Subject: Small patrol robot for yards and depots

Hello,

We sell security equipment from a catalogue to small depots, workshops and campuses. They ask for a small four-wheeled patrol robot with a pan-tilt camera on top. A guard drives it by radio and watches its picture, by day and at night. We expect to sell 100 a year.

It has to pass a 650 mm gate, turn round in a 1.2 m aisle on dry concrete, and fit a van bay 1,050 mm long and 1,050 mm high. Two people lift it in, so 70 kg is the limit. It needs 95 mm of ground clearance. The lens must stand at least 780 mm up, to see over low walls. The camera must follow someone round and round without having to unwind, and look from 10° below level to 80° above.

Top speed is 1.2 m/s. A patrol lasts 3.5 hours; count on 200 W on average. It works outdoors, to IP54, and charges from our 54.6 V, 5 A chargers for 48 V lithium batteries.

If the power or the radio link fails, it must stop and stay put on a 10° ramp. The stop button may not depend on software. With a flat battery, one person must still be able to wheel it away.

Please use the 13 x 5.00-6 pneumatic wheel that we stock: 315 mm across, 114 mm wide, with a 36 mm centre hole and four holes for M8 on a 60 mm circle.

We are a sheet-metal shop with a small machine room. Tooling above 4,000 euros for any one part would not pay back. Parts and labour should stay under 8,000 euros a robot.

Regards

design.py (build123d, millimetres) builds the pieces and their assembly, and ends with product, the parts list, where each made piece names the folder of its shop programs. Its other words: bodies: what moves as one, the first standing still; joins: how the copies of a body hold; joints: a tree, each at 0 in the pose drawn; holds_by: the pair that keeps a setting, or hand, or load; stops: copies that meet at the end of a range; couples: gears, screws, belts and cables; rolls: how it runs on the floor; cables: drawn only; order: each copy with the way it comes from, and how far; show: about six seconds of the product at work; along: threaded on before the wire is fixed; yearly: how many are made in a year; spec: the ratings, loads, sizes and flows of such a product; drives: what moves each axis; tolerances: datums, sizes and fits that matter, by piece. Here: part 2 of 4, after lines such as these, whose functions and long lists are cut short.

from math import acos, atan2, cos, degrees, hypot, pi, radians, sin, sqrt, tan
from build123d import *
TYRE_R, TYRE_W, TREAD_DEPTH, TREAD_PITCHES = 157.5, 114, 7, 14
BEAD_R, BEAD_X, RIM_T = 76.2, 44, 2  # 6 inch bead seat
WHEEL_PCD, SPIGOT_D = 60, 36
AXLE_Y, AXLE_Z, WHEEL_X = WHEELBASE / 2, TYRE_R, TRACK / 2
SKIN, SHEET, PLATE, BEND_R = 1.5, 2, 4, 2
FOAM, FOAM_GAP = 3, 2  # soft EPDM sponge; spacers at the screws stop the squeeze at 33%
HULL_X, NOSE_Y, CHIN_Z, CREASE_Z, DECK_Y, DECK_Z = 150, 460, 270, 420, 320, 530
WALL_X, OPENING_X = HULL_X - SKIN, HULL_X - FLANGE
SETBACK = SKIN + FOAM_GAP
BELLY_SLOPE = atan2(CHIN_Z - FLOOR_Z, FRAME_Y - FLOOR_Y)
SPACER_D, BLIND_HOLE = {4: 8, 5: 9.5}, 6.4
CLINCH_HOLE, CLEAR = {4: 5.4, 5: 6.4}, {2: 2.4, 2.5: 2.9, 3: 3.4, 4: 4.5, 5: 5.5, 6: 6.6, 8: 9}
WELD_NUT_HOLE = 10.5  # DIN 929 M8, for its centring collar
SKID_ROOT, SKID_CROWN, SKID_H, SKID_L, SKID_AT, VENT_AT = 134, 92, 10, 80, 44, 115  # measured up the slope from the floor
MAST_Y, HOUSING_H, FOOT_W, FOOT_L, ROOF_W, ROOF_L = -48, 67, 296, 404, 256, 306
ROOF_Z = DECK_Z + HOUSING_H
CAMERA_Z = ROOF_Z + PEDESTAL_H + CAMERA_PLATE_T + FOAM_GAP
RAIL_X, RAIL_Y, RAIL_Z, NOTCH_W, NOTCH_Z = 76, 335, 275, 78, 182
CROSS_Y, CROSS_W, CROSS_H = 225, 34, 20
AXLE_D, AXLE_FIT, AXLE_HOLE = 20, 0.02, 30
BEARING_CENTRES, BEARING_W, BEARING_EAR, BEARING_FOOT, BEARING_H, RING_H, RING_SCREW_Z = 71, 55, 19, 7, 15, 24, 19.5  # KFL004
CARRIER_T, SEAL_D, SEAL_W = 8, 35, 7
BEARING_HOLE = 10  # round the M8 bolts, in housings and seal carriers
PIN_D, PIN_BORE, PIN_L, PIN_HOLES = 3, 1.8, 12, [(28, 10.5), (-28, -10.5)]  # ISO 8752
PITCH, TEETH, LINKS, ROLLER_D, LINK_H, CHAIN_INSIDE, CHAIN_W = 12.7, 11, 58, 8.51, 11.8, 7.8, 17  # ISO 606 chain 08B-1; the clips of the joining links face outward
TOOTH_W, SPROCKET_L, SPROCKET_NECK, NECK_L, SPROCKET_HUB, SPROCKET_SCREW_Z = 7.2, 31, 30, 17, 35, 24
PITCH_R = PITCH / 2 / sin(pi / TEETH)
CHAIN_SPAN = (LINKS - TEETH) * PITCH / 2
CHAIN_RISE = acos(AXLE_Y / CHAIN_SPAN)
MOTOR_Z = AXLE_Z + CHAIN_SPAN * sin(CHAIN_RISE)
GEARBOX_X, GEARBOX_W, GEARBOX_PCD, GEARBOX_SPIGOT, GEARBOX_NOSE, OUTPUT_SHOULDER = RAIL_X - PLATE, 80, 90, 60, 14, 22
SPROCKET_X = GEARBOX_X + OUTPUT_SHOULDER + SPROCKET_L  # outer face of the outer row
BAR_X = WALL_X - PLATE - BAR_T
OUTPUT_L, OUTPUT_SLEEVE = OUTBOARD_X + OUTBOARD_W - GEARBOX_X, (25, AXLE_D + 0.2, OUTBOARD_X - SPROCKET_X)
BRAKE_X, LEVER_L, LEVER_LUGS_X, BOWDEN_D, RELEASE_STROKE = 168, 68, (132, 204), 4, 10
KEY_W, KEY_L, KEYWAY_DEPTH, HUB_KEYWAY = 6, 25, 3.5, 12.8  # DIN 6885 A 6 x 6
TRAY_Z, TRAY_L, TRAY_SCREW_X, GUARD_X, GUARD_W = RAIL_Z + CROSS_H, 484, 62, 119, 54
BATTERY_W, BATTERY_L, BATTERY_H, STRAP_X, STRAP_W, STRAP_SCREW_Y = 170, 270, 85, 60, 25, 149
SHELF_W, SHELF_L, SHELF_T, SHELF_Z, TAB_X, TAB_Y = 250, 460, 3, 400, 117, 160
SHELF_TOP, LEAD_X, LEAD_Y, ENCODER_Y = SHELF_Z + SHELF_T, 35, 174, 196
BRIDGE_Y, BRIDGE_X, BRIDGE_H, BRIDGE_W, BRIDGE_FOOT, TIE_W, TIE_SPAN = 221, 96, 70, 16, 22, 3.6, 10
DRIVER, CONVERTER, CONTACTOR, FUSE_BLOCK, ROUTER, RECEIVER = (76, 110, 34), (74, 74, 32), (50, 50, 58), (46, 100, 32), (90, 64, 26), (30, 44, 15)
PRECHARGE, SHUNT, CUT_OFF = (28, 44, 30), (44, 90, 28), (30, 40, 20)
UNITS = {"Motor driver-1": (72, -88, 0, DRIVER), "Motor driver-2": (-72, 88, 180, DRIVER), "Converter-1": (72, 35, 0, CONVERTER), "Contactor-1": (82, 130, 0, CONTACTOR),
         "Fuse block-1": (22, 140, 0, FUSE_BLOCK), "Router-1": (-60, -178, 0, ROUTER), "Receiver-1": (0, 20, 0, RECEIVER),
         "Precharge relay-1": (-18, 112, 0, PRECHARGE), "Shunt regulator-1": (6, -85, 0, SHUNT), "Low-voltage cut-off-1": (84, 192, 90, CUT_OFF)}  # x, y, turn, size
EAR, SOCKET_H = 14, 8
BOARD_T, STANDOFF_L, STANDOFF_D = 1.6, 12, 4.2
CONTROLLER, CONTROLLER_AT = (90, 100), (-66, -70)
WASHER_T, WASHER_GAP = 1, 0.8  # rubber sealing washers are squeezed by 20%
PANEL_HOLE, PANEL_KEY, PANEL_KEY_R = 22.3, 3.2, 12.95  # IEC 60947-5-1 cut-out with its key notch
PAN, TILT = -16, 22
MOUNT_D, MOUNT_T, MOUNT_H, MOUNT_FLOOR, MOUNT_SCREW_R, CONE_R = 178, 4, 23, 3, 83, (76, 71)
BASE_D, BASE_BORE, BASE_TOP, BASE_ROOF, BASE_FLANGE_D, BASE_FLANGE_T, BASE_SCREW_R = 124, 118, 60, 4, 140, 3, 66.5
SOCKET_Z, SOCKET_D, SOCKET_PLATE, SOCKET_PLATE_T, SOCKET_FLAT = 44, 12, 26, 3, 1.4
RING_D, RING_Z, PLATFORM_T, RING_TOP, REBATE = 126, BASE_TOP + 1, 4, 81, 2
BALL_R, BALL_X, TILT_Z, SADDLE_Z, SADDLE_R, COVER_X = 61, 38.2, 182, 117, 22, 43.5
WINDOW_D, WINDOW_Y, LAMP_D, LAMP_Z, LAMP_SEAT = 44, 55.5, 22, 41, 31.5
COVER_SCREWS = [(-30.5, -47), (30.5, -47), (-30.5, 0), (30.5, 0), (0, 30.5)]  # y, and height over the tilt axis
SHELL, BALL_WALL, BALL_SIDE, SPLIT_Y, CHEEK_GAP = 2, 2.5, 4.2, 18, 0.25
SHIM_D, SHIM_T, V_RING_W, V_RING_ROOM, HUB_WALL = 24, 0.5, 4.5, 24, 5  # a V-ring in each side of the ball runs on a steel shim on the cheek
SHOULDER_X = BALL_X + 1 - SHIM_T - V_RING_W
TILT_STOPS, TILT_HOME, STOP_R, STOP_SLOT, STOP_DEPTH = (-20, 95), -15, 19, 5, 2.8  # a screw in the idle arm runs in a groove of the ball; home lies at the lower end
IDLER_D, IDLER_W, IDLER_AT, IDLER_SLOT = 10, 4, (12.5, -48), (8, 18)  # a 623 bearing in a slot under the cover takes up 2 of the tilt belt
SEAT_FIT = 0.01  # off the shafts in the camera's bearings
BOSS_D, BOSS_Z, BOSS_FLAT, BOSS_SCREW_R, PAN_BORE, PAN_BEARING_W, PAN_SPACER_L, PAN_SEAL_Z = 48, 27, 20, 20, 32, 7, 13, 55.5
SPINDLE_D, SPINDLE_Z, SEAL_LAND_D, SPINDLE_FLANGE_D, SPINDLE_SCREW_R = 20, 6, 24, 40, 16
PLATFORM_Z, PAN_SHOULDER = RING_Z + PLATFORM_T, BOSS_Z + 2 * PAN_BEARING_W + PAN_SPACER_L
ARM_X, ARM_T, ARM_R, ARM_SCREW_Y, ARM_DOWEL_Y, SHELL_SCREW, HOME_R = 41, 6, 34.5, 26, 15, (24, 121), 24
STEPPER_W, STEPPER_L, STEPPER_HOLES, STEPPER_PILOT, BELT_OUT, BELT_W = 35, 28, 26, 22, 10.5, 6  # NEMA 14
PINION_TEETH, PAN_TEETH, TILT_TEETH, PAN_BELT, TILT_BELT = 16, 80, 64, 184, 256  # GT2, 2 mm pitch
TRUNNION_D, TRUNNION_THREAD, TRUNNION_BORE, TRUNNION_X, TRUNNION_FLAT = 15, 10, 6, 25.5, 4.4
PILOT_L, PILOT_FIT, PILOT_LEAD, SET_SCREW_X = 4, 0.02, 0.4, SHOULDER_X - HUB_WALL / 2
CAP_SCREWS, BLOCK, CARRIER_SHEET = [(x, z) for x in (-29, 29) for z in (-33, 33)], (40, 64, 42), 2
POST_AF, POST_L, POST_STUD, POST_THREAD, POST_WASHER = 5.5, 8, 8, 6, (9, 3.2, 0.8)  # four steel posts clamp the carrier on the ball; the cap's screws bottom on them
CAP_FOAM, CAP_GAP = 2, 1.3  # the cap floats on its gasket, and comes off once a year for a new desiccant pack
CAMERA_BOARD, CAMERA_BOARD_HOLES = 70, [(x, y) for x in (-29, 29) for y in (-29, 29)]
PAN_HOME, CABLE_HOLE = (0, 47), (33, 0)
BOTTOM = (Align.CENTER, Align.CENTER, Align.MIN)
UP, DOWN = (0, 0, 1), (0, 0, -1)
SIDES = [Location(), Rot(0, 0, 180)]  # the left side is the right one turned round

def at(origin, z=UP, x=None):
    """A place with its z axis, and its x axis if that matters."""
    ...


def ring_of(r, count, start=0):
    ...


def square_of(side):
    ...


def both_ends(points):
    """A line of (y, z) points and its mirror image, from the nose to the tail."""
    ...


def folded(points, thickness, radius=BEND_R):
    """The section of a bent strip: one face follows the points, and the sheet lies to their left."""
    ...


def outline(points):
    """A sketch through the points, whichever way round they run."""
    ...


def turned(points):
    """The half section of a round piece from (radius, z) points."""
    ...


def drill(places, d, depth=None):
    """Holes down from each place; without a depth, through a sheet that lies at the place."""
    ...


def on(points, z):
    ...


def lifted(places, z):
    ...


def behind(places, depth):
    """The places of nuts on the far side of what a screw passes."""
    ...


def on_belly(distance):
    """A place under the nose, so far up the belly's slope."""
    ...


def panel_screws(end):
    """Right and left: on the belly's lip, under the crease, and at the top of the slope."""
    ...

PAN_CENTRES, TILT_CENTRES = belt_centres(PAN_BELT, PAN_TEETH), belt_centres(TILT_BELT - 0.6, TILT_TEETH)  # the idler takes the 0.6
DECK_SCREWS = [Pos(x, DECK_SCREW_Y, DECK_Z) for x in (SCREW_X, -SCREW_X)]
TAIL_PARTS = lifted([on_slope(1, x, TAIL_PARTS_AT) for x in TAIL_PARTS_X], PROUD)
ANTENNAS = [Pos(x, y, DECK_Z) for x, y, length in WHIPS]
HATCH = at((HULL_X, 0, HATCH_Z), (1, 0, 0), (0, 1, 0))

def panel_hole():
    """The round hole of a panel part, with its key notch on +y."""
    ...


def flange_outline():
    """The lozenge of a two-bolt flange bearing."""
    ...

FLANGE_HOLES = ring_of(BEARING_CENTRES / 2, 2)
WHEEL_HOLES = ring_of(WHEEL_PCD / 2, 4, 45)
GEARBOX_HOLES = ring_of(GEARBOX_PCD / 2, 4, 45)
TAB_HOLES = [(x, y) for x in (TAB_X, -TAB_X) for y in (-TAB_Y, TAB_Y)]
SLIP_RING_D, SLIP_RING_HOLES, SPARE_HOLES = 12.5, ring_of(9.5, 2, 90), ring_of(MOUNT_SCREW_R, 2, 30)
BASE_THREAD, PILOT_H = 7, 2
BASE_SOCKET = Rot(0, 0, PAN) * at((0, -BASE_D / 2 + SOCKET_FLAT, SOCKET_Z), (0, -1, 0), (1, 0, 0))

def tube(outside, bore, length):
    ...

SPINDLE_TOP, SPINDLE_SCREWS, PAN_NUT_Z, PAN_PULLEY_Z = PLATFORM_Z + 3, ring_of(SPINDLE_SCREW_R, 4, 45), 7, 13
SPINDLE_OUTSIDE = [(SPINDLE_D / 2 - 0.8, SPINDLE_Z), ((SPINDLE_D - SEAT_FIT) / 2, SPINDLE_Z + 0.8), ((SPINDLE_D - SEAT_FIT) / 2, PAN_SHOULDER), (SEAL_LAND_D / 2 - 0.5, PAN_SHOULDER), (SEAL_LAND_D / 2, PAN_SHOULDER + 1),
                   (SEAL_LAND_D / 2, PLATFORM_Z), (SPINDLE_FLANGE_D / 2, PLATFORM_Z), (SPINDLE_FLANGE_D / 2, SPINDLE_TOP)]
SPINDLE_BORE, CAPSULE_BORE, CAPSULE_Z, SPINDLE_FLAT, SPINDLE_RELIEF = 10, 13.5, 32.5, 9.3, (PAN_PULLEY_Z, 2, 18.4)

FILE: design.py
def make_pan_spindle():
    """Hollow, for the slip ring; M20 x 1 at its foot, and a flat for the pulley's set screw"""
    z, width, root = SPINDLE_RELIEF
    with BuildPart() as spindle:
        revolve(turned([(CAPSULE_BORE / 2, SPINDLE_Z), *SPINDLE_OUTSIDE, (SPINDLE_BORE / 2, SPINDLE_TOP), (SPINDLE_BORE / 2, CAPSULE_Z), (CAPSULE_BORE / 2, CAPSULE_Z)]), Axis.Z)
        revolve(turned([(root / 2, z), (SPINDLE_D, z), (SPINDLE_D, z + width), (root / 2, z + width)]), Axis.Z, mode=Mode.SUBTRACT)
        with Locations((SPINDLE_FLAT + 2, 0, z + 1)):
            Box(4, 12, 6, align=BOTTOM, mode=Mode.SUBTRACT)
        drill(on(SPINDLE_SCREWS, SPINDLE_TOP), CLEAR[3], 3)
    return spindle.part


ARM_MID = ARM_X + ARM_T / 2
ARM_SCREWS = [(x, y) for x in (ARM_MID, -ARM_MID) for y in (-ARM_SCREW_Y, ARM_SCREW_Y)]
ARM_DOWELS = [(x, y) for x in (ARM_MID, -ARM_MID) for y in (-ARM_DOWEL_Y, ARM_DOWEL_Y)]
WEEP_HOLES = ring_of(BALL_R - 6, 2, 70)  # water that gets past the covers runs out over the base, outside its seal
SHELL_Z, SENSOR_D, HEAD_SINK = RING_TOP - REBATE, 5, 1.8
PLATFORM_INSIDE = [(BALL_R + 0.3, RING_TOP), (BALL_R + 0.3, SHELL_Z), (BALL_R - SHELL, SHELL_Z), (BALL_R - SHELL, PLATFORM_Z)]


def make_pan_platform():
    """The ring under the fork: a cup that carries arms, board and shell."""
    with BuildPart() as platform:
        revolve(turned([(SEAL_LAND_D / 2 + 0.02, RING_Z), (RING_D / 2 - 0.5, RING_Z), (RING_D / 2, RING_Z + 0.5), (RING_D / 2, RING_TOP - 0.5), (RING_D / 2 - 0.5, RING_TOP),
                        *PLATFORM_INSIDE, (SEAL_LAND_D / 2 + 0.42, PLATFORM_Z), (SEAL_LAND_D / 2 + 0.02, PLATFORM_Z - 0.4)]), Axis.Z)
        for points, d in ((SPINDLE_SCREWS, 3), (ARM_SCREWS, CLEAR[3]), (ARM_DOWELS, 3), (CAMERA_BOARD_HOLES, STANDOFF_D), ([PAN_HOME], SENSOR_D + 0.1), (WEEP_HOLES, CLEAR[3])):
            drill(on(points, PLATFORM_Z), d, PLATFORM_T)
        drill(behind(on(ARM_SCREWS, RING_Z), 0), 6, HEAD_SINK)
    return platform.part


ARM_FOOT, TILT_BORE, TILT_LIP_D, TILT_BEARING_W, DOWEL_L = PLATFORM_Z - TILT_Z, 24, 21, 5, 8
TILT_SEAT, DOWEL_FIT, DOWEL_HOLE = TILT_BORE - 0.02, 3.03, DOWEL_L - PLATFORM_T + 1
ARM_SHELL_HOLES = [(s * SHELL_SCREW[0], SHELL_SCREW[1] - TILT_Z) for s in (-1, 1)]
ARM_MOTOR_HOLES = [(u, v - TILT_CENTRES) for u, v in square_of(STEPPER_HOLES)]
IDLER_MID, IDLER_TRAVEL, NUT_GROOVE_W, NUT_GROOVE_DEPTH = (sum(IDLER_SLOT) / 2, IDLER_AT[1]), IDLER_SLOT[1] - IDLER_SLOT[0], 6, 2.2
ARM_FOOT_SCREWS, ARM_FOOT_DOWELS = [[at((s * y, ARM_FOOT, ARM_T / 2), (0, -1, 0)) for s in (-1, 1)] for y in (ARM_SCREW_Y, ARM_DOWEL_Y)]


def make_fork_arm():
    """Lies flat, outer face up, with the tilt axis at the origin; either arm takes the motor or passes the cable"""
    with BuildPart() as arm:
        with BuildSketch():
            Circle(ARM_R)
            Rectangle(2 * ARM_R, -ARM_FOOT, align=(Align.CENTER, Align.MAX))
        extrude(amount=ARM_T)
        drill([Pos(0, 0, ARM_T)], TILT_SEAT, TILT_BEARING_W)
        chamfer(arm.edges().filter_by(GeomType.CIRCLE).group_by(Axis.Z)[-1].sort_by(SortBy.RADIUS)[0], 0.3)
        for points, d in (([(0, 0)], TILT_LIP_D), ([(0, -TILT_CENTRES)], STEPPER_PILOT + 0.1), (ARM_MOTOR_HOLES, CLEAR[3]), (COVER_SCREWS, 2.5), (ARM_SHELL_HOLES, 3),
                          ([(0, -HOME_R)], SENSOR_D + 0.1), ([(0, STOP_R)], 4)):
            drill(on(points, ARM_T), d, ARM_T)
        for length, width, depth in ((IDLER_TRAVEL, CLEAR[3], ARM_T), (IDLER_TRAVEL + 5, NUT_GROOVE_W, NUT_GROOVE_DEPTH)):  # the idler's slot, and a groove for its square nut
            with BuildSketch():
                with Locations(IDLER_MID):
                    SlotCenterToCenter(length, width)
            extrude(amount=depth, mode=Mode.SUBTRACT)
        drill(ARM_FOOT_SCREWS, 3, BASE_THREAD)
        drill(ARM_FOOT_SCREWS, 2.5, BASE_THREAD + 2)
        drill(ARM_FOOT_DOWELS, DOWEL_FIT, DOWEL_HOLE)
        drill(ARM_FOOT_DOWELS, 2.8, DOWEL_HOLE + 0.5)
    return arm.part


def bullet(radius, foot):
    """The half section of the fork's outline: a cylinder under a half ball."""
    with BuildSketch(Plane.XZ) as section:
        with BuildLine():
            Polyline((0, TILT_Z + radius), (0, foot), (radius, foot), (radius, TILT_Z))
            CenterArc((0, TILT_Z), radius, 0, 90)
        make_face()
    return section.sketch


def on_saddle_rim(edge):
    p = edge.position_at(0.5)
    return abs(Vector(p.X, p.Y, max(p.Z - TILT_Z, 0)).length - BALL_R) < 0.01 and abs(p.X) < BALL_X + 1.1 and p.Z > SADDLE_Z - 0.1


def saddle(grown):
    """The U in which the ball hangs."""
    with BuildSketch(Plane.XZ) as section:
        with Locations((0, SADDLE_Z - grown + 100)):
            RectangleRounded(2 * (BALL_X + 1 + grown), 200, SADDLE_R + grown)
    return section.sketch


def cheek_outline(radius, x, inward):
    """Where a bullet of this radius meets the plane at x, moved inward."""
    r = sqrt(radius ** 2 - x ** 2) - inward
    with BuildSketch() as shape:
        with Locations((0, TILT_Z)):
            Circle(r)
            Rectangle(2 * r, TILT_Z - SADDLE_Z, align=(Align.CENTER, Align.MAX))
    return shape.sketch


BLUNT = 1  # off the feather edges of cheeks and covers
RIM_ROOT_X, RIM_GAP = 24, 1.5
SHELL_PINS = [side * at((ARM_X, s * SHELL_SCREW[0], SHELL_SCREW[1]), (1, 0, 0)) for side in SIDES for s in (-1, 1)]


def make_fork_shell():
    """The drum with its saddle and two thin cheeks, which stand between ball and arms and carry nothing; open at the sides, under the covers."""
    outside, foot = ARM_X - CHEEK_GAP, SHELL_SCREW[1] - 4.5
    cheek, rib = outside - BALL_X - 1, both_ends([(outside - 1.5, foot), (outside, foot + 1.5), (outside, foot + SADDLE_R)])
    with BuildPart() as room:
        revolve(bullet(BALL_R - SHELL, SHELL_Z - 1), Axis.Z)
        extrude(saddle(cheek), BALL_R + 1, both=True, mode=Mode.SUBTRACT)
        for s in (-1, 1):  # two ribs under the saddle slide between the arms; the tips of the arms' screws pin them
            extrude(Plane.XZ.offset(s * SHELL_SCREW[0]) * outline(rib), 4.5, both=True, mode=Mode.SUBTRACT)
        with BuildSketch(*[Plane.YZ.offset(x) for x in (RIM_ROOT_X, -2 * RIM_ROOT_X)]):  # a solid rim round each arm stiffens its cheek
            with Locations((0, SADDLE_Z)):
                Rectangle(2 * BALL_R, 2 * BALL_R, align=(Align.CENTER, Align.MIN))
            add(cheek_outline(ARM_R, 0, -RIM_GAP), mode=Mode.SUBTRACT)
        extrude(amount=RIM_ROOT_X, mode=Mode.SUBTRACT)
    with BuildPart() as shell:
        revolve(bullet(BALL_R, SHELL_Z), Axis.Z)
        extrude(saddle(0), BALL_R + 1, both=True, mode=Mode.SUBTRACT)
        chamfer(shell.edges().filter_by(on_saddle_rim), 0.8 * BLUNT)
        add(room.part, mode=Mode.SUBTRACT)
        with Locations(*[side * Pos(COVER_X + 15, 0, SADDLE_Z) for side in SIDES]):
            Box(30, 130, 130, align=BOTTOM, mode=Mode.SUBTRACT)
        drill(SHELL_PINS, 3.2, 5.5)
        drill([at((-ARM_X, 0, TILT_Z + STOP_R), (-1, 0, 0))], CLEAR[4], 4)
        drill([side * at((ARM_X, 0, TILT_Z), (1, 0, 0)) for side in SIDES], TRUNNION_D + 3, 4)
    return shell.part


COVER_SEAT = 49.5
COVER_SEATS = [at((COVER_SEAT, y, TILT_Z + z), (1, 0, 0)) for y, z in COVER_SCREWS]


def make_side_cover():
    seam = 0.3
    with BuildPart() as room:
        revolve(Rot(0, 0, 180) * bullet(BALL_R - SHELL + 0.7, SADDLE_Z - 1), Axis.Z)
        with Locations(at((0, 0, TILT_Z), (1, 0, 0))):  # the wall is thinned over the pulley, which then has 1.1 of room
            Cylinder(24, BALL_R, align=BOTTOM, mode=Mode.INTERSECT)
        revolve(Rot(0, 0, 180) * bullet(BALL_R - SHELL, SADDLE_Z - 1), Axis.Z)
        with Locations(*[p * Pos(0, 0, ARM_X + ARM_T - COVER_SEAT) for p in COVER_SEATS]):  # bosses, which bear on the arm
            Cylinder(4.2, 12, align=BOTTOM, mode=Mode.SUBTRACT)
    with BuildPart() as cover:
        revolve(Rot(0, 0, 180) * bullet(BALL_R, SADDLE_Z + seam), Axis.Z)
        add(room.part, mode=Mode.SUBTRACT)
        extrude(Plane.YZ.offset(COVER_X + seam) * cheek_outline(BALL_R, COVER_X + seam, BLUNT), BALL_R, mode=Mode.INTERSECT)
        drill(COVER_SEATS, CLEAR[2.5], 4)
        drill([p * Pos(0, 0, 12) for p in COVER_SEATS], 5.4, 12)
    return cover.part


def make_camera_board():
    with BuildPart() as board:
        with BuildSketch():
            RectangleRounded(CAMERA_BOARD, CAMERA_BOARD, 3)
            Circle(5, mode=Mode.SUBTRACT)
        extrude(amount=BOARD_T)
        drill(on(CAMERA_BOARD_HOLES, 0), 3.2)
    return board.part


# ================================================================ camera: the head, which tilts; it looks along -y
LAMPS = [at((0, -LAMP_SEAT, s * LAMP_Z), (0, -1, 0)) for s in (1, -1)]  # they shine the way the lens looks
WINDOW = at((0, -WINDOW_Y, 0), (0, -1, 0))
CARRIER_Y, CAP_SEAT, CAP_WEB, PILLAR_D, LEDGE_D = SPLIT_Y - CARRIER_SHEET, SPLIT_Y + POST_L, 4, 14, 8
MOUTH_R = sqrt((BALL_R - BALL_WALL) ** 2 - SPLIT_Y ** 2)
TILT_MAGNET, TILT_MAGNET_SEAT = Rot(TILT_HOME, 0, 0) * at((-BALL_X, 0, -HOME_R), (-1, 0, 0)), 2.4
STOP_PLAY = degrees((STOP_SLOT - 4) / 2 / STOP_R)
STOP_ARC = [(-STOP_R * sin(radians(a)), STOP_R * cos(radians(a))) for a in (TILT_STOPS[0] + STOP_PLAY, sum(TILT_STOPS) / 2, TILT_STOPS[1] - STOP_PLAY)]  # y, z
PAD_R = V_RING_ROOM / 2 + 2
HUB_SEATS, HUB_SCREWS = [at((s * SHOULDER_X, 0, 0), (s, 0, 0)) for s in (1, -1)], [at((s * SET_SCREW_X, PAD_R, 0), (0, 1, 0)) for s in (1, -1)]


def ball_section(radius, half_width):
    """The half section of the ball about x, flat at both sides."""
    with BuildSketch() as section:
        Circle(radius)
        Rectangle(2 * half_width, radius + 1, align=(Align.CENTER, Align.MIN), mode=Mode.INTERSECT)
    return section.sketch


def along_y(y):
    return [at((x, y, z), (0, 1, 0)) for x, z in CAP_SCREWS]


def pillars(start, end, d):
    """Four pillars along y, each with a web to the ball's side."""
    with BuildPart() as part:
        with BuildSketch(Plane.XZ.offset(-start)):
            with Locations(*[(x * 1.2, z) for x, z in CAP_SCREWS]):
                SlotCenterToCenter(0.4 * CAP_SCREWS[-1][0], d)
        extrude(amount=start - end)
    return part.part


def ball_room(stock=0):
    """The inside of the ball's front; it never narrows on the way to the mouth."""
    inside = BALL_X - BALL_SIDE
    with BuildPart() as room:
        revolve(ball_section(BALL_R - BALL_WALL, inside), Axis.X)
        split(bisect_by=Plane.XZ.offset(SPLIT_Y))
        split(bisect_by=Plane.XZ.offset(WINDOW_Y - 5), keep=Keep.BOTTOM)
        with BuildSketch(Plane.XZ.offset(SPLIT_Y)):
            Circle(MOUTH_R)
            Rectangle(2 * inside, 2 * BALL_R, mode=Mode.INTERSECT)
        extrude(amount=-2 * SPLIT_Y - stock)
        sides, front = room.faces().filter_by(Plane.YZ), room.faces().sort_by(Axis.Y)[0]
        fillet([edge for face in (*sides, front) for edge in face.edges() if edge.center().Y < SPLIT_Y - 1], 1)
        add(pillars(-BALL_R, CARRIER_Y + stock, LEDGE_D), mode=Mode.SUBTRACT)
        with BuildSketch(*[Plane.YZ.offset(x) for x in (SHOULDER_X - HUB_WALL, HUB_WALL - SHOULDER_X - 5)]):  # a pad behind each V-ring
            with Locations((-BALL_R / 2, 0)):
                SlotCenterToCenter(BALL_R, 2 * PAD_R)
        extrude(amount=5, mode=Mode.SUBTRACT)
        with Locations(*lifted(LAMPS, -3)):
            Cylinder(LAMP_D / 2 + 2.8, 30, align=BOTTOM, mode=Mode.SUBTRACT)
    return room.part


def ball_casting(stock=0):
    """With this much stock on mouth and ledges."""
    with BuildPart() as ball:
        revolve(ball_section(BALL_R, BALL_X), Axis.X)
        split(bisect_by=Plane.XZ.offset(-SPLIT_Y - stock))
        split(bisect_by=Plane.XZ.offset(WINDOW_Y), keep=Keep.BOTTOM)
        add(ball_room(stock), mode=Mode.SUBTRACT)
        drill([WINDOW], WINDOW_D + 1, 2.4)
        drill([WINDOW], WINDOW_D - 8, 8)
        drill(lifted(LAMPS, 30), LAMP_D + 0.6, 30)
        drill(LAMPS, LAMP_D - 2.6, 4)
    return ball.part


def stop_groove():
    with BuildSketch(Plane.YZ.offset(-BALL_X)) as groove:
        SlotArc(Edge.make_three_point_arc(*STOP_ARC), STOP_SLOT)
    return groove.sketch


def make_ball_front():
    """Cast aluminium, which sheds the 7 W of zoom block and lamps at 20 K over the night air; four milled ledges take the carrier."""
    with BuildPart() as ball:
        add(ball_casting())
        drill(along_y(CARRIER_Y), 3, BASE_THREAD)
        drill(along_y(CARRIER_Y), 2.5, BASE_THREAD + 2)
        drill([TILT_MAGNET], 4.1, TILT_MAGNET_SEAT)
        drill([at((s * BALL_X, 0, 0), (s, 0, 0)) for s in (1, -1)], V_RING_ROOM, BALL_X - SHOULDER_X)
        drill(HUB_SEATS, TRUNNION_THREAD, HUB_WALL)
        with Locations(*lifted(HUB_SEATS, -PILOT_LEAD)):
            Cone(TRUNNION_THREAD / 2, TRUNNION_THREAD / 2 + PILOT_LEAD, PILOT_LEAD, align=BOTTOM, mode=Mode.SUBTRACT)
        drill(HUB_SCREWS, 3, PAD_R)
        extrude(stop_groove(), STOP_DEPTH, dir=(1, 0, 0), mode=Mode.SUBTRACT)
    return ball.part


def make_ball_cap():
    """Closes the ball behind; two lips locate it, and it bears nothing but its gasket's push"""
    lip_r = MOUTH_R - 0.4
    with BuildPart() as room:
        revolve(Rot(180, 0, 0) * ball_section(BALL_R - BALL_WALL, BALL_X - BALL_SIDE), Axis.X)
        add(pillars(CAP_SEAT - CAP_WEB, BALL_R, PILLAR_D), mode=Mode.SUBTRACT)
    with BuildPart() as cap:
        revolve(Rot(180, 0, 0) * ball_section(BALL_R, BALL_X), Axis.X)
        add(room.part, mode=Mode.SUBTRACT)
        split(bisect_by=Plane.XZ.offset(-SPLIT_Y - CAP_GAP), keep=Keep.BOTTOM)
        with BuildSketch(Plane.XZ.offset(3 - SPLIT_Y)):
            Circle(lip_r)
            Circle(lip_r - 2, mode=Mode.SUBTRACT)
            Rectangle(40, 2 * BALL_R, mode=Mode.INTERSECT)
        extrude(amount=-9)
        drill(along_y(CAP_SEAT), POST_AF + 1.5, CAP_WEB)
        drill(along_y(BALL_R), POST_WASHER[0] + 1, BALL_R - CAP_SEAT)
    return cap.part


def make_cap_gasket():
    with BuildPart() as gasket:
        for r, x, mode in ((sqrt(BALL_R ** 2 - (SPLIT_Y + CAP_GAP) ** 2), BALL_X, Mode.ADD), (MOUTH_R, BALL_X - BALL_SIDE, Mode.SUBTRACT)):
            with BuildSketch():
                Circle(r)
                Rectangle(2 * x, 2 * BALL_R, mode=Mode.INTERSECT)
            extrude(amount=CAP_FOAM, mode=mode)
    return gasket.part


BLOCK_HOLES, BLOCK_PLUG = [(-12, 0), (12, 0)], (0, 13)


def make_block_carrier():
    """Holds the zoom block, and leads its heat into the ball's ledges, on which four posts clamp it"""
    with BuildPart() as carrier:
        with BuildSketch():
            RectangleRounded(66.6, 76, 4.5)
            with Locations((-34, 0), (34, 0)):
                RectangleRounded(26, 48, 5, mode=Mode.SUBTRACT)
            with Locations(BLOCK_PLUG):
                RectangleRounded(14, 7, 2, mode=Mode.SUBTRACT)
        extrude(amount=CARRIER_SHEET)
        drill(on(CAP_SCREWS + BLOCK_HOLES, 0), CLEAR[3])
    return carrier.part


TRUNNION_COLLAR_X, TRUNNION_COLLAR_R, PULLEY_W, PILOT_R = ARM_X + ARM_T, 8.75, 7, (TRUNNION_THREAD - PILOT_FIT) / 2
TRUNNION_INNER = [(PILOT_R - 0.6, TRUNNION_X), (PILOT_R, TRUNNION_X + 0.6), (PILOT_R, SHOULDER_X), (TRUNNION_D / 2 - 0.3, SHOULDER_X), ((TRUNNION_D - SEAT_FIT) / 2, SHOULDER_X + 0.3),
                  ((TRUNNION_D - SEAT_FIT) / 2, TRUNNION_COLLAR_X), (TRUNNION_COLLAR_R, TRUNNION_COLLAR_X), (TRUNNION_COLLAR_R, TRUNNION_COLLAR_X + 1)]
TRUNNION_END = TRUNNION_COLLAR_X + 1 + PULLEY_W
PULLEY_SEAT = [(PILOT_R, TRUNNION_COLLAR_X + 1), (PILOT_R, TRUNNION_END - 0.4), (PILOT_R - 0.4, TRUNNION_END)]
FLATS = [(SET_SCREW_X - 2, SET_SCREW_X + 2), (TRUNNION_COLLAR_X + 1, TRUNNION_END)]
MOUTHS = [(TRUNNION_BORE / 2 + 0.6, TRUNNION_COLLAR_X + 1), (TRUNNION_BORE / 2, TRUNNION_COLLAR_X + 0.4), (TRUNNION_BORE / 2, TRUNNION_X + 0.4), (TRUNNION_BORE / 2 + 0.4, TRUNNION_X)]


def trunnion(section, flats):
    """A pin along z: M10 x 0.75, a pilot with a flat for the set screw, a bearing seat and a collar"""
    with BuildPart() as pin:
        revolve(turned(section), Axis.Z)
        for start, end in flats:
            with Locations((TRUNNION_FLAT + 2, 0, start)):
                Box(4, 12, end - start, align=BOTTOM, mode=Mode.SUBTRACT)
    return pin.part


def make_drive_trunnion():
    return trunnion([(0, TRUNNION_X), *TRUNNION_INNER, *PULLEY_SEAT, (0, TRUNNION_END)], FLATS)


def make_idle_trunnion():
    """Hollow, with bevelled mouths, for the head's lead and its bung."""
    return trunnion(TRUNNION_INNER + MOUTHS, FLATS[:1])


# ================================================================ bought: wheel
def tyre_section(points):
    """A closed section from three-point arcs (radius, z): crown, shoulder and side wall, mirrored about z = 0."""
    crown, shoulder_from, shoulder, wall_from, wall, wall_to = points
    with BuildSketch(Plane.XZ) as section:
        with BuildLine():
            ThreePointArc((shoulder_from[0], -shoulder_from[1]), crown, shoulder_from)
            for s in (1, -1):
                ThreePointArc(*[(r, s * z) for r, z in (shoulder_from, shoulder, wall_from)])
                ThreePointArc(*[(r, s * z) for r, z in (wall_from, wall, wall_to)])
            Line(wall_to, (wall_to[0], -wall_to[1]))
        make_face()
    return section.sketch


def bow_tie(start, end, length):
    """A tread block across the tyre from start to end: two bones with a sipe between them."""
    mid, waist = (start + end) / 2, min(7, (end - start) / 4)
    with BuildSketch() as block:
        for s in (1, -1):
            add(outline([(s * y, z) for y, z in ((2.5, start), (length / 2, start), (length / 2, mid - waist), (length / 2 - 4, mid), (length / 2, mid + waist), (length / 2, end), (2.5, end), (1, mid))]))
    return block.sketch


def make_tyre():
    """One pitch of the tread, repeated: a pair of split blocks, then a bow-tie between two shoulder blocks."""
    carcass, half, step = TYRE_R - TREAD_DEPTH, TYRE_W / 2, 360 / TREAD_PITCHES
    with BuildPart() as pitch:
        for turn, spans in ((step / 2, [(-16.5, 16.5, 29), (37, half + 3, 24), (-half - 3, -37, 24)]), (0, [(12, 43, 25), (-43, -12, 25)])):
            for span in spans:
                extrude(Rot(0, 0, turn) * (Plane.YZ.offset(116) * bow_tie(*span)), 50)
        with Locations((122, 0, half - 3), (122, 0, 3 - half)):
            Box(18, 20, 12)
        revolve(tyre_section([(TYRE_R, 0), (TYRE_R - 8, 39), (TYRE_R - 18, 52), (TYRE_R - 33, half), (112, half - 0.5), (100, half - 3)]), Axis.Z, mode=Mode.INTERSECT)
        start = Rot(0, 0, -step / 4)
        revolve(start * tyre_section([(carcass, 0), (carcass - 7, 35), (carcass - 16, 47), (118, half - 4), (100, half - 5), (BEAD_R, BEAD_X)]), Axis.Z, step)
        revolve(start * turned([(carcass - 2, -1), (carcass + 1.5, -1), (carcass + 1.5, 1), (carcass - 2, 1)]), Axis.Z, step)  # the rib on the mould's parting
        revolve(tyre_section([(carcass - 5, 0), (carcass - 12, 32), (carcass - 19, 42), (118, half - 9), (100, half - 10), (BEAD_R - 1, BEAD_X - 6)]), Axis.Z, mode=Mode.SUBTRACT)
    cuts = [Plane.XZ.rotated((0, 0, turn)) for turn in (-step / 4, 3 * step / 4)]
    skin = [face for face in pitch.faces() if not any(all(cut.contains(v.center(), 1e-4) for v in face.vertices()) for cut in cuts)]
    return Solid(Shell([place * face for place in PolarLocations(0, TREAD_PITCHES).locations for face in skin]))


def make_rim():
    """Two pressed halves, back to back, with the tube's valve"""
    line = [(SPIGOT_D / 2 + 0.1, 0), (58, 0), (BEAD_R - 8, 24), (BEAD_R, 32), (BEAD_R, BEAD_X + 1), (BEAD_R + 9, BEAD_X + 5)]
    with BuildPart() as rim:
        revolve(Plane.XZ * folded(line, RIM_T), Axis.Z)
        mirror(about=Plane.XY)
        drill(on(WHEEL_HOLES, 0), CLEAR[8])
        with Locations(at((63, 0, 13), (-0.6, 0, 0.8))):
            Cylinder(3.5, 30, align=BOTTOM)
    return rim.part


# ================================================================ bought: drive parts
def make_bearing_housing(pins=()):
    with BuildPart() as housing:
        extrude(flange_outline(), BEARING_FOOT)
        Cylinder(BEARING_W / 2 - 1, BEARING_H, align=BOTTOM)
        drill([Pos(0, 0, BEARING_H)], 29.2, BEARING_H)
        with Locations((0, 0, 8)):
            Cylinder(17.1, 6.2, mode=Mode.SUBTRACT)
        drill(on(FLANGE_HOLES, BEARING_FOOT), BEARING_HOLE, BEARING_FOOT)
        if pins:
            drill(on(pins, BEARING_FOOT), PIN_D, BEARING_FOOT)
    return housing.part

def make_bearing_ring():
    with BuildPart() as ring:
        revolve(turned([(AXLE_D / 2, 2), (14.5, 2), (14.5, 5), (17, 5), (17, 11), (14.5, 11), (14.5, RING_H), (AXLE_D / 2, RING_H)]), Axis.Z)
        drill([at((14.5, 0, RING_SCREW_Z), (1, 0, 0))], 5, 6)
    return ring.part


def make_lip_seal(bore, outside, width):
    with BuildPart() as seal:
        a, b = bore / 2, outside / 2
        revolve(turned([(b, 0), (b, width), (a + 0.5, width), (a, width * 0.3), (a + 1, width * 0.15), (a + 1.5, width - 1), (b - 1.2, width - 1), (b - 1.2, 0)]), Axis.Z)
    return seal.part


def make_o_ring(bore, cord):
    with BuildPart() as ring:
        Torus((bore + cord) / 2, cord / 2)
    return ring.part


def make_sprocket(double):
    """Teeth at z = 0 with a gap on +x, as is the keyway. The single one has a hub with the set screw over the key; the double one has it on +y, between its rows."""
    with BuildPart() as sprocket:
        with BuildSketch(*[Plane.XY, Plane.XY.offset(SPROCKET_L - TOOTH_W)][:1 + double]):
            Circle(PITCH_R + 1.8)
            with PolarLocations(PITCH_R, TEETH):
                Circle(ROLLER_D / 2 + 0.02, mode=Mode.SUBTRACT)
                Polygon((-1.6, 3.9), (-1.6, -3.9), (3, -6.2), (3, 6.2), align=None, mode=Mode.SUBTRACT)
        extrude(amount=TOOTH_W)
        Cylinder(SPROCKET_NECK / 2, SPROCKET_L, align=BOTTOM)
        if double:
            drill([at((0, SPROCKET_NECK / 2, SPROCKET_L / 2), (0, 1, 0))], 5, 6)
        else:
            with Locations((0, 0, NECK_L)):
                Cylinder(SPROCKET_HUB / 2, SPROCKET_L - NECK_L, align=BOTTOM)
            drill([at((SPROCKET_HUB / 2, 0, SPROCKET_SCREW_Z), (1, 0, 0))], 5, 6)
        drill([Pos(0, 0, SPROCKET_L)], AXLE_D, SPROCKET_L)
        Box(HUB_KEYWAY, KEY_W, SPROCKET_L, align=(Align.MIN, Align.CENTER, Align.MIN), mode=Mode.SUBTRACT)
    return sprocket.part


def chain_pin(k):
    """Pin k of a chain from the motor at the origin to an axle on +x; pin 0 lies on top of the motor's sprocket."""
    run, wrap = (LINKS - TEETH) / 2, TEETH / 2
    far, s = divmod((k - CHAIN_RISE * TEETH / (2 * pi)) % LINKS, run + wrap)
    turn = max(s - run, 0) * pi / wrap
    x, y = min(s, run) * PITCH + PITCH_R * sin(turn), PITCH_R * cos(turn)
    return (CHAIN_SPAN - x, -y) if far else (x, y)


def make_chain():
    pins, plate = [chain_pin(k) for k in range(LINKS)], 1.6
    with BuildPart() as chain:
        for first in (0, 1):  # inner and outer links
            z = CHAIN_INSIDE / 2 + first * plate
            with BuildSketch(Plane.XY.offset(z), Plane.XY.offset(-z - plate)):
                for a, b in zip(pins[first::2], (pins + pins[:1])[first + 1::2]):
                    SlotCenterPoint(((a[0] + b[0]) / 2, (a[1] + b[1]) / 2), b, LINK_H)
            extrude(amount=plate)
        with Locations(*pins):
            Cylinder(ROLLER_D / 2, CHAIN_INSIDE)
        with Locations(*pins):
            Cylinder(2.2, CHAIN_W)
    return chain.part


def make_key():
    with BuildPart() as key:
        with BuildSketch(Plane.YZ.offset(AXLE_D / 2 - KEYWAY_DEPTH)):
            SlotOverall(KEY_L, KEY_W, rotation=90)
        extrude(amount=KEY_W)
    return key.part


def make_gearmotor():
    """The output points along +z; adapter, motor, brake and encoder follow each other along +x, with their sockets on -y.
    The brake's lever hangs on two pins and works either way, so a lug on each side of it can take the cable's sheath."""
    axis = GEARBOX_X - LEAD_X
    with BuildPart() as motor:
        with BuildSketch():
            RectangleRounded(GEARBOX_W, GEARBOX_W, 5)
        extrude(amount=-68)
        Cylinder(GEARBOX_SPIGOT / 2, GEARBOX_NOSE, align=BOTTOM)
        for start, end, size, corner in ((GEARBOX_W / 2, 62, 58, 20), (62, 70, 60, 4), (70, 152, 58, 9), (152, 184, 60, 6), (184, 206, 52, 22)):
            with BuildSketch(Plane.YZ.offset(start)):
                with Locations((0, -axis)):
                    RectangleRounded(size, size, corner)
            extrude(amount=end - start)
        for x, d in ((LEAD_Y, 22), (ENCODER_Y, 14)):
            with Locations(at((x, -24, -axis), (0, -1, 0))):
                Cylinder(d / 2, 16, align=BOTTOM)
        with Locations((BRAKE_X, 0, -axis)):
            Cylinder(2, 68)
        with Locations(*[(x, 0, -axis) for x in LEVER_LUGS_X]):
            Box(3, LEVER_L + 6, 12, align=(Align.CENTER, Align.MIN, Align.CENTER))
        drill([at((x, LEVER_L, -axis), (1, 0, 0)) for x in LEVER_LUGS_X], BOWDEN_D + 0.4)
        drill([Pos(0, 0, GEARBOX_NOSE)], 25.2, GEARBOX_NOSE + 50)
        drill(on(GEARBOX_HOLES, 0), 6, 12)
    return motor.part


def make_brake_lever():
    """A yoke about z, with its stem along +y; its return spring and its switch are inside the brake."""
    with BuildPart() as lever:
        with BuildSketch(Plane.YZ):
            with Locations((15, 0)):
                Rectangle(42, 68)
            with Locations((13, 0)):
                Rectangle(40, 61, mode=Mode.SUBTRACT)
            with Locations((34, 0)):
                Rectangle(LEVER_L - 28, 10, align=(Align.MIN, Align.CENTER))
            with Locations((LEVER_L, 0)):
                Circle(BOWDEN_D / 2 + 0.2, mode=Mode.SUBTRACT)
        extrude(amount=4, both=True)
        drill([Pos(0, 0, 34)], 4.1, 68)
    return lever.part


def make_gearmotor_output():
    shoulder, r = OUTPUT_SHOULDER, AXLE_D / 2
    with BuildPart() as shaft:
        revolve(turned([(0, -49.9), (12.5, -49.9), (12.5, shoulder), (r, shoulder), (r, OUTPUT_L - 0.5), (r - 0.5, OUTPUT_L), (0, OUTPUT_L)]), Axis.Z)
        with BuildSketch(Plane.YZ):  # DIN 6885 key 6 x 6 x 28, as supplied
            with Locations((0, shoulder + SPROCKET_L / 2)):
                SlotOverall(28, KEY_W, rotation=90)
        extrude(amount=r - KEYWAY_DEPTH + KEY_W)
    return shaft.part


# ================================================================ bought: electrics
SOCKETS = {DRIVER: {"motor": (-26, -36), "encoder": (0, -42), "supply": (20, 42), "bus": (-20, 42)},
           CONVERTER: {"in": (20, 24), "controller": (-22, 24)},
           CONTACTOR: {"in": (13, 13), "out": (13, -13), "precharge": (-13, 13), "coil": (-13, -13)},
           FUSE_BLOCK: {"charge out": (-11, 40), "charge in": (-11, 24), "battery": (-11, 8), "shunt": (-11, -24), "left driver": (-11, -40), "to switch": (11, 40), "from switch": (11, 24),
                        "to contactor": (11, 8), "from contactor": (11, -8), "electronics": (11, -24), "right driver": (11, -40)},
           ROUTER: {"controller": (-26, 22), "camera": (4, 22), "Wi-Fi": (-34, -20), "4G": (-16, -20), "right ear": (32, -20), "left ear": (8, -20)},
           RECEIVER: {"signal": (0, -12), "antenna": (0, 12)}, PRECHARGE: {"bus": (0, 12), "coil": (0, -12)}, SHUNT: {"bus": (0, 34)},
           CUT_OFF: {"in": (0, 11), "out": (0, -11)}}


def make_unit(size, fins=0):
    """A cased unit with two ears, and its sockets on top."""
    w, l, h = size
    with BuildPart() as unit:
        with BuildSketch():
            RectangleRounded(w, l, 4)
        extrude(amount=h)
        with BuildSketch():
            RectangleRounded(22, l + 2 * EAR, 3)
        extrude(amount=3)
        if fins:
            with Locations((0, 0, h)):
                with GridLocations(w / (fins + 1), 0, fins, 1):
                    Box(4, l - 66 if l > 90 else 26, 12, mode=Mode.SUBTRACT)
        with Locations(*on(SOCKETS[size].values(), h)):
            Box(14, 12, SOCKET_H, align=BOTTOM)
        drill([Pos(0, end * (l + EAR) / 2, 0) for end in (-1, 1)], CLEAR[5])
    return unit.part


def make_battery():
    with BuildPart() as battery:
        Box(BATTERY_W, BATTERY_L, BATTERY_H, align=BOTTOM)
        fillet(battery.edges(), 4)
        with Locations(*[(x, BATTERY_L / 2 + 6, BATTERY_H / 2) for x in (9, -18)]):  # discharge and charge sockets
            Box(20, 12, 12)
    return battery.part


PANEL_DEPTH = 45


def make_panel_part(head):
    """An operator or socket for a 22.3 hole, with this head, its key, and its contacts behind."""
    with BuildPart() as part:
        revolve(turned([(0, -PANEL_DEPTH), (9.5, -PANEL_DEPTH), (9.5, -12), (11, -12), (11, 0), (14.5, 0), (14.5, 4), *head]), Axis.Z)
        Box(PANEL_KEY - 0.2, PANEL_KEY_R - 0.2, WASHER_GAP + SHEET - 0.2, align=(Align.CENTER, Align.MIN, Align.MAX))
    return part.part


def make_main_switch():
    with BuildPart() as switch:
        add(make_panel_part([(12, 8), (0, 8)]))
        Box(7, 26, 20, align=BOTTOM)
    return switch.part


KNOB_Z, KNOB_COLLAR_Z, BOWDEN_X = 6, -28, (4, -4)


def make_release_guide():
    """The knob's collar runs in its chamber, and both sheaths seat in its back."""
    with BuildPart() as guide:
        add(make_panel_part([(12, KNOB_Z), (0, KNOB_Z)]))
        revolve(turned([(0, KNOB_COLLAR_Z - 2), (7, KNOB_COLLAR_Z - 2), (7, KNOB_COLLAR_Z + 4 + RELEASE_STROKE), (4.05, KNOB_COLLAR_Z + 4 + RELEASE_STROKE), (4.05, KNOB_Z), (0, KNOB_Z)]), Axis.Z, mode=Mode.SUBTRACT)
        drill([Pos(x, 0, KNOB_COLLAR_Z) for x in BOWDEN_X], BOWDEN_D + 0.4, PANEL_DEPTH)
    return guide.part


def make_release_knob():
    """Its bar lies along the slope, for a whole hand; it springs back when let go."""
    with BuildPart() as knob:
        add(make_round([(0, KNOB_COLLAR_Z), (6.8, KNOB_COLLAR_Z), (6.8, KNOB_COLLAR_Z + 4), (4, KNOB_COLLAR_Z + 4), (4, KNOB_Z), (7, KNOB_Z), (7, KNOB_Z + 4), (5, KNOB_Z + 6), (5, 30), (0, 30)]))
        with BuildSketch(Plane.XZ):
            with Locations((0, 34)):
                RectangleRounded(20, 14, 5)
        extrude(amount=40, both=True)
    return knob.part


def make_panel_washer():
    with BuildPart() as washer:
        Cylinder(14.5, WASHER_T, align=BOTTOM)
        extrude(panel_hole(), WASHER_T, mode=Mode.SUBTRACT)
    return washer.part


def make_antenna(length):
    return make_round([(0, -12), (6, -12), (6, 0), (9, 0), (9, 8), (6, 12), (4, length - 2), (2.5, length), (0, length)])


def make_round(points):
    """A small bought part from its half section."""
    with BuildPart() as part:
        revolve(turned(points), Axis.Z)
    return part.part


def make_grommet(w, l, corner, thickness, lip=2):
    """A rubber channel round the edge of a window in a sheet that lies on z = 0."""
    with BuildPart() as grommet:
        for grown, z, height in ((lip, -1, 1), (0, 0, thickness), (lip, thickness, 1)):
            with BuildSketch(Plane.XY.offset(z)):
                for by, mode in ((grown, Mode.ADD), (-1.2, Mode.SUBTRACT)):
                    RectangleRounded(w + 2 * by, l + 2 * by, corner + by, mode=mode) if l > w else Circle(corner + by, mode=mode)
            extrude(amount=height)
    return grommet.part


def make_cable_tie():
    """Through two slots of the bridge, whose top is z = 0; it is drawn before it is pulled down on its cable"""
    with BuildPart() as tie:
        with BuildSketch(Plane.XZ):
            with Locations((0, 4 - SHEET / 2)):
                RectangleRounded(TIE_SPAN + 1, SHEET + 10, 1.5)
                Rectangle(TIE_SPAN - 1, SHEET + 8, mode=Mode.SUBTRACT)
            with Locations((0, -SHEET - 2.5)):
                Rectangle(5, 4)
        extrude(amount=TIE_W / 2, both=True)
    return tie.part


def make_vent():
    with BuildPart() as vent:
        with BuildSketch():
            RegularPolygon(8.5, 6, major_radius=False)
        extrude(amount=6)
        Cylinder(6, 10, align=(Align.CENTER, Align.CENTER, Align.MAX))
    return vent.part


# ================================================================ bought: camera parts
def make_stepper():
    """NEMA 14, shaft along +z, plug on +x"""
    with BuildPart() as motor:
        with BuildSketch() as shape:
            Rectangle(STEPPER_W, STEPPER_W)
            chamfer(shape.vertices(), 3.5)
        extrude(amount=-STEPPER_L)
        Cylinder(STEPPER_PILOT / 2, 2, align=BOTTOM)
        with Locations((STEPPER_W / 2 + 2, 0, 7 - STEPPER_L)):
            Box(4, 12, 8)
        drill([Pos(0, 0, 2)], 5.1, 22)
        drill(on(square_of(STEPPER_HOLES), 0), 3, 6)
    return motor.part


def make_stepper_shaft():
    with BuildPart() as shaft:
        revolve(turned([(0, -19.9), (2.5, -19.9), (2.5, 15), (0, 15)]), Axis.Z)
        with Locations((3, 0, 2.5)):
            Box(2, 5, 13, align=BOTTOM, mode=Mode.SUBTRACT)
    return shaft.part


def pulley_r(teeth):
    return teeth / pi - 0.25


def make_pulley(teeth, bore, screw_z, *collars, holes=()):
    """GT2 teeth from z = 0 up, collars as (diameter, from, to), and an M3 set screw on +x"""
    with BuildPart() as pulley:
        with BuildSketch():
            Circle(pulley_r(teeth))
            with PolarLocations(pulley_r(teeth) - 0.2, teeth):
                Circle(0.55, mode=Mode.SUBTRACT)
            for hole in holes:
                with Locations(hole):
                    Circle(2.5, mode=Mode.SUBTRACT)
        extrude(amount=PULLEY_W)
        for d, start, end in collars:
            with Locations((0, 0, start)):
                Cylinder(d / 2, end - start, align=BOTTOM)
        drill([Pos(0, 0, 20)], bore, 40)
        drill([at((30, 0, screw_z), (1, 0, 0))], 3, 30)
    return pulley.part


def belt_outline(wheels):
    """A loop anticlockwise round (centre, radius) wheels; one with a negative radius presses from outside."""
    leaves = [atan2(b[1] - a[1], b[0] - a[0]) - acos((r - s) / hypot(b[0] - a[0], b[1] - a[1])) for (a, r), (b, s) in zip(wheels, wheels[1:] + wheels[:1])]
    arcs = []
    for ((x, y), r), start, end in zip(wheels, leaves[-1:] + leaves, leaves):
        middle = start + ((end - start) % (2 * pi) - 2 * pi * (r < 0)) / 2
        arcs.append([(x + r * cos(a), y + r * sin(a)) for a in (start, middle, end)])
    with BuildSketch() as shape:
        with BuildLine():
            for arc, following in zip(arcs, arcs[1:] + arcs[:1]):
                ThreePointArc(*arc)
                Line(arc[2], following[0])
        make_face()
    return shape.sketch


def make_belt(teeth, centres, *idlers):
    """Round the wheel at the origin and the pinion on +x, and past any idler; its teeth are left out"""
    wheels = [((0, 0), pulley_r(teeth)), ((centres, 0), pulley_r(PINION_TEETH)), *[(centre, -IDLER_D / 2 - 1) for centre in idlers]]
    with BuildPart() as belt:
        for grown, mode in ((1, Mode.ADD), (0, Mode.SUBTRACT)):
            extrude(belt_outline([(centre, r + grown) for centre, r in wheels]), BELT_W / 2, both=True, mode=mode)
    return belt.part


def make_camera_socket():
    with BuildPart() as socket:
        revolve(turned([(0, -10), (SOCKET_D / 2, -10), (SOCKET_D / 2, 0), (9, 0), (9, 7), (7.5, 7), (7.5, 15), (5, 15), (5, 10), (2, 10), (2, 14), (0, 14)]), Axis.Z)
    return socket.part


def make_locknut():
    """KM4, M20 x 1"""
    with BuildPart() as nut:
        add(tube(32, SPINDLE_D, 6))
        with PolarLocations(16, 4):
            Box(4, 4, 14, mode=Mode.SUBTRACT)
    return nut.part


def make_slip_ring():
    """Its flange lies on the floor inside the mount, which comes off without it"""
    with BuildPart() as capsule:
        revolve(turned([(0, 0), (12.5, 0), (12.5, 2), (SLIP_RING_D / 2, 2), (SLIP_RING_D / 2, 28), (2.6, 28), (2.6, 6), (0, 6)]), Axis.Z)
        drill(on(SLIP_RING_HOLES, 2), 2, 2)
    return capsule.part


def make_v_ring():
    """VA-14, its back at z = 0; the lip is drawn 0.2 into its shim"""
    bore = TRUNNION_D / 2 - 0.1
    return make_round([(bore + r, z) for r, z in ((0, 0), (2.5, 0), (2.5, 2.1), (1, 2.4), (3.5, V_RING_W - 0.5), (3.1, V_RING_W + 0.2), (0, 3))])


def make_block(w, l, h, hole=0):
    """A square nut or a pack"""
    with BuildPart() as block:
        Box(w, l, h, align=BOTTOM)
        if hole:
            drill([Location()], hole)
    return block.part


def make_lamp():
    """Its flange lies on z = 0, and its lens comes level with the ball."""
    with BuildPart() as lamp:
        revolve(turned([(0, -9), (9.5, -9), (9.5, 0), (LAMP_D / 2, 0), (LAMP_D / 2, 1.8), (0, 1.8)]), Axis.Z)
        with Locations((0, 0, 1.2)):
            Sphere(8.5)
    return lamp.part


def make_zoom_block():
    """Its back at z = 0, the lens toward +z"""
    w, l, h = BLOCK
    with BuildPart() as block:
        Box(w, h, l - 14, align=BOTTOM)
        Cylinder(17, l, align=BOTTOM)
        with Locations((*BLOCK_PLUG, -2)):
            Box(12, 5, 4)
        drill([Pos(0, 0, l)], 28, 2)
        drill(behind(on(BLOCK_HOLES, 0), 0), 3, 6)
    return block.part


# ================================================================ bought: fasteners
def make_screw(d, length, head, key):
    """A socket screw with this head, as (radius, z) points."""
    tip = min(0.6, 0.12 * d)
    with BuildPart() as screw:
        revolve(turned([(0, -length), (d / 2 - tip, -length), (d / 2, tip - length), (d / 2, 0), *head]), Axis.Z)
        with BuildSketch(Plane.XY.offset(head[-1][1])):
            RegularPolygon(key / 2, 6, major_radius=False)
        extrude(amount=-0.55 * head[-1][1] or -0.39 * length, mode=Mode.SUBTRACT)
    return screw.part


def make_cap_screw(d, length):
    """ISO 4762"""
    head, key = {2: (3.8, 1.5), 2.5: (4.5, 2), 3: (5.5, 2.5), 6: (10, 5), 8: (13, 6)}[d]
    return make_screw(d, length, [(head / 2, 0), (head / 2, 0.9 * d), (0.45 * head, d), (0, d)], key)


def make_button_screw(d, length):
    """ISO 7380"""
    r, h = min(0.95 * d, 7), 0.55 * d
    return make_screw(d, length, [(r, 0), (r, 0.15 * h), (0.9 * r, 0.4 * h), (0.7 * r, 0.75 * h), (0.4 * r, h), (0, h)], {3: 2, 4: 2.5, 5: 3, 8: 5}[d])


def make_flanged_screw():
    """ISO 7380-2 M8 x 12"""
    return make_screw(8, 12, [(8.9, 0), (8.9, 1.1), (7, 1.1), (5.6, 3.2), (3.2, 4.4), (0, 4.4)], 5)


def make_set_screw(d):
    """ISO 4026, as long as it is thick"""
    return make_screw(d, d, [(0, 0)], d / 2)


def make_nut(d, across, height, collar=0):
    with BuildPart() as nut:
        with BuildSketch():
            RegularPolygon(across / 2, 6, major_radius=False)
        extrude(amount=height)
        if collar:
            Cylinder(0.45 * across, collar, align=BOTTOM)
        drill([Pos(0, 0, max(height, collar))], d, max(height, collar))
    return nut.part


def make_post():
    """A hexagon standoff M3, with its stud toward -z."""
    with BuildPart() as post:
        with BuildSketch():
            RegularPolygon(POST_AF / 2, 6, major_radius=False)
        extrude(amount=POST_L)
        Cylinder(1.5, POST_STUD, align=(Align.CENTER, Align.CENTER, Align.MAX))
        drill([Pos(0, 0, POST_L)], 3, POST_THREAD)
    return post.part


def make_weld_nut():
    """DIN 929 M8, with its collar in the sheet's hole."""
    with BuildPart() as nut:
        add(make_nut(8, 14, 6.5))
        add(Pos(0, 0, -0.8) * tube(WELD_NUT_HOLE - 0.1, 8, 0.8))
    return nut.part


def make_spacer(d, length=FOAM_GAP):
    """Sits in a gasket's hole, so that the screw clamps metal"""
    return tube(SPACER_D[d], CLEAR[d], length)


def make_clinch_nut(d):
    shank, body = CLINCH_HOLE[d] / 2, {4: 7.9, 5: 8.7}[d] / 2
    return make_round([(d / 2, -0.9), (shank, -0.9), (shank, 0), (body, 0), (body, 2), (d / 2, 2)])


BLIND_THREAD = 6.5


def make_blind_nut():
    return make_round([(2, -1), (BLIND_HOLE / 2, -1), (BLIND_HOLE / 2, 0), (4, 0), (4, 2.1), (2.6, 2.1), (2.6, 10.2), (0, 10.2), (0, 9), (1.65, 8), (1.65, BLIND_THREAD), (2, BLIND_THREAD)])


def make_rings(bore, outside, width, middle):
    """The inner and the outer ring of a ball bearing."""
    return tube(middle, bore, width), tube(outside, middle + 0.6, width)


# ================================================================ where everything sits
def lot(name, places):
    """Numbers the copies of one standard part through all its uses: {use: {copy: place}}."""
    numbers = iter(range(1, 999))
    return {use: {f"{name}-{next(numbers)}": p for p in ps} for use, ps in places.items()}


def every(uses):
    return [p for copies in uses.values() for p in copies.values()]


def within(frames, points, z):
    return [frame * p for frame in frames for p in on(points, z)]


def radial(places, r, z):
    """Set screws on the +x side of hubs."""
    return [p * at((r, 0, z), (1, 0, 0)) for p in places]


CORNERS = {"front right": (1, -1), "rear right": (1, 1), "front left": (-1, -1), "rear left": (-1, 1)}
KEY_LEAN = pi / TEETH  # half a tooth, as the chains hold the axles
STATIONS = [at((0, e * AXLE_Y, AXLE_Z), (s, 0, 0), (0, e * cos(BELLY_SLOPE), sin(BELLY_SLOPE))) for s, e in CORNERS.values()]
AXLES = [at((0, e * AXLE_Y, AXLE_Z), (s, 0, 0), (0, e * sin(KEY_LEAN), cos(KEY_LEAN))) for s, e in CORNERS.values()]
INNER_ROW = [s * e < 0 for s, e in CORNERS.values()]
INNER_BEARINGS, OUTER_BEARINGS = behind(STATIONS, -RAIL_X), lifted(STATIONS, HULL_X + CARRIER_T)
BEARING_RINGS = behind(AXLES, -RAIL_X) + lifted(AXLES, HULL_X + CARRIER_T)
AXLE_SPROCKETS = [p * Pos(0, 0, SPROCKET_X - SPROCKET_L) if inner else behind([p], -SPROCKET_X)[0] for p, inner in zip(AXLES, INNER_ROW)]
GEARMOTORS = [side * at((GEARBOX_X, 0, MOTOR_Z), (1, 0, 0), (0, -1, 0)) for side in SIDES]
OUTPUTS = [side * at((GEARBOX_X, 0, MOTOR_Z), (1, 0, 0), UP) for side in SIDES]
MOTOR_SPROCKETS = lifted(OUTPUTS, OUTPUT_SHOULDER)
BARS, LEVERS = lifted(GEARMOTORS, BAR_X - GEARBOX_X), [p * Pos(BRAKE_X, 0, LEAD_X - GEARBOX_X) for p in GEARMOTORS]
WALL_PLATES = [at((s * (WALL_X - PLATE / 2), 0, 0), (e, 0, 0), (0, e, 0)) for s, e in CORNERS.values()]
CHAINS = [at((s * (SPROCKET_X - TOOTH_W / 2 - (SPROCKET_L - TOOTH_W) * inner), 0, MOTOR_Z), (e, 0, 0), (0, e * cos(CHAIN_RISE), -sin(CHAIN_RISE)))
          for (s, e), inner in zip(CORNERS.values(), INNER_ROW)]
HATCHES = [side * HATCH for side in SIDES]
TABS = [at((x, y, SHELF_Z), UP, (x, 0, 0)) for x, y in TAB_HOLES]
CROSS_MEMBERS = [Pos(0, e * CROSS_Y, TRAY_Z) for e in (-1, 1)]
UNIT_AT = {name: Pos(x, y, SHELF_TOP) * Rot(0, 0, turn) for name, (x, y, turn, size) in UNITS.items()}
CONTROLLER_BOARD = Pos(*CONTROLLER_AT, SHELF_Z + STANDOFF_L)
ROOF = Pos(0, MAST_Y, ROOF_Z)
VENT = on_belly(VENT_AT)
STOP_BUTTON, MAIN_SWITCH, CHARGE_SOCKET, RELEASE, *ANTENNA_FEET, BREATHER = lifted([*TAIL_PARTS, *ANTENNAS, VENT], WASHER_GAP)

CAMERA = Pos(0, MAST_Y, CAMERA_Z)
SOCKET_SEAT = CAMERA * BASE_SOCKET * Pos(0, 0, SOCKET_PLATE_T)
CAMERA_SOCKET = SOCKET_SEAT * Pos(0, 0, WASHER_GAP)
SOCKET_NUT = CAMERA * Rot(0, 0, PAN) * at((0, -sqrt((BASE_BORE / 2) ** 2 - 7.5 ** 2), SOCKET_Z), (0, 1, 0), UP)
FORK = CAMERA * Rot(0, 0, PAN)
HEAD = FORK * Pos(0, 0, TILT_Z) * Rot(-TILT, 0, 0)
ARMS = [FORK * side * at((ARM_X, 0, TILT_Z), (1, 0, 0), (0, 1, 0)) for side in SIDES]
STEPPERS = [CAMERA * at((0, PAN_CENTRES, BOSS_Z), DOWN, (1, 0, 0)), ARMS[0] * Pos(0, -TILT_CENTRES, 0)]
PINIONS, PINION_SCREW_Z = lifted(STEPPERS, BELT_OUT - PULLEY_W / 2), -2.7
TRUNNIONS = [HEAD * at((0, 0, 0), (s, 0, 0), (0, 1, 0)) for s in (1, -1)]
PAN_PULLEY, TILT_PULLEY, PULLEY_SCREW_Z = FORK * Pos(0, 0, PAN_PULLEY_Z), TRUNNIONS[0] * Pos(0, 0, TRUNNION_COLLAR_X + 1), 4
PAN_BEARINGS = [BOSS_Z, PAN_SHOULDER - PAN_BEARING_W]
CAMERA_BOARD_AT = FORK * Pos(0, 0, RING_Z + STANDOFF_L)
HOME_SWITCHES = [FORK * Pos(*PAN_HOME, PLATFORM_Z), ARMS[1] * Pos(0, -HOME_R, ARM_T)]
IDLER, IDLER_Z, STOP_SEAT = ARMS[0] * Pos(*IDLER_AT), BELT_OUT - IDLER_W / 2, ARMS[1] * Pos(0, STOP_R, ARM_T)
ROTOR_Z, ROTOR_TOP, ROTOR_D = MOUNT_FLOOR + 28.1, 39, 7.9

WALL_NUTS = behind([p for end in (-1, 1) for p in panel_screws(end)[2:]] + DECK_SCREWS, SETBACK + SKIN)
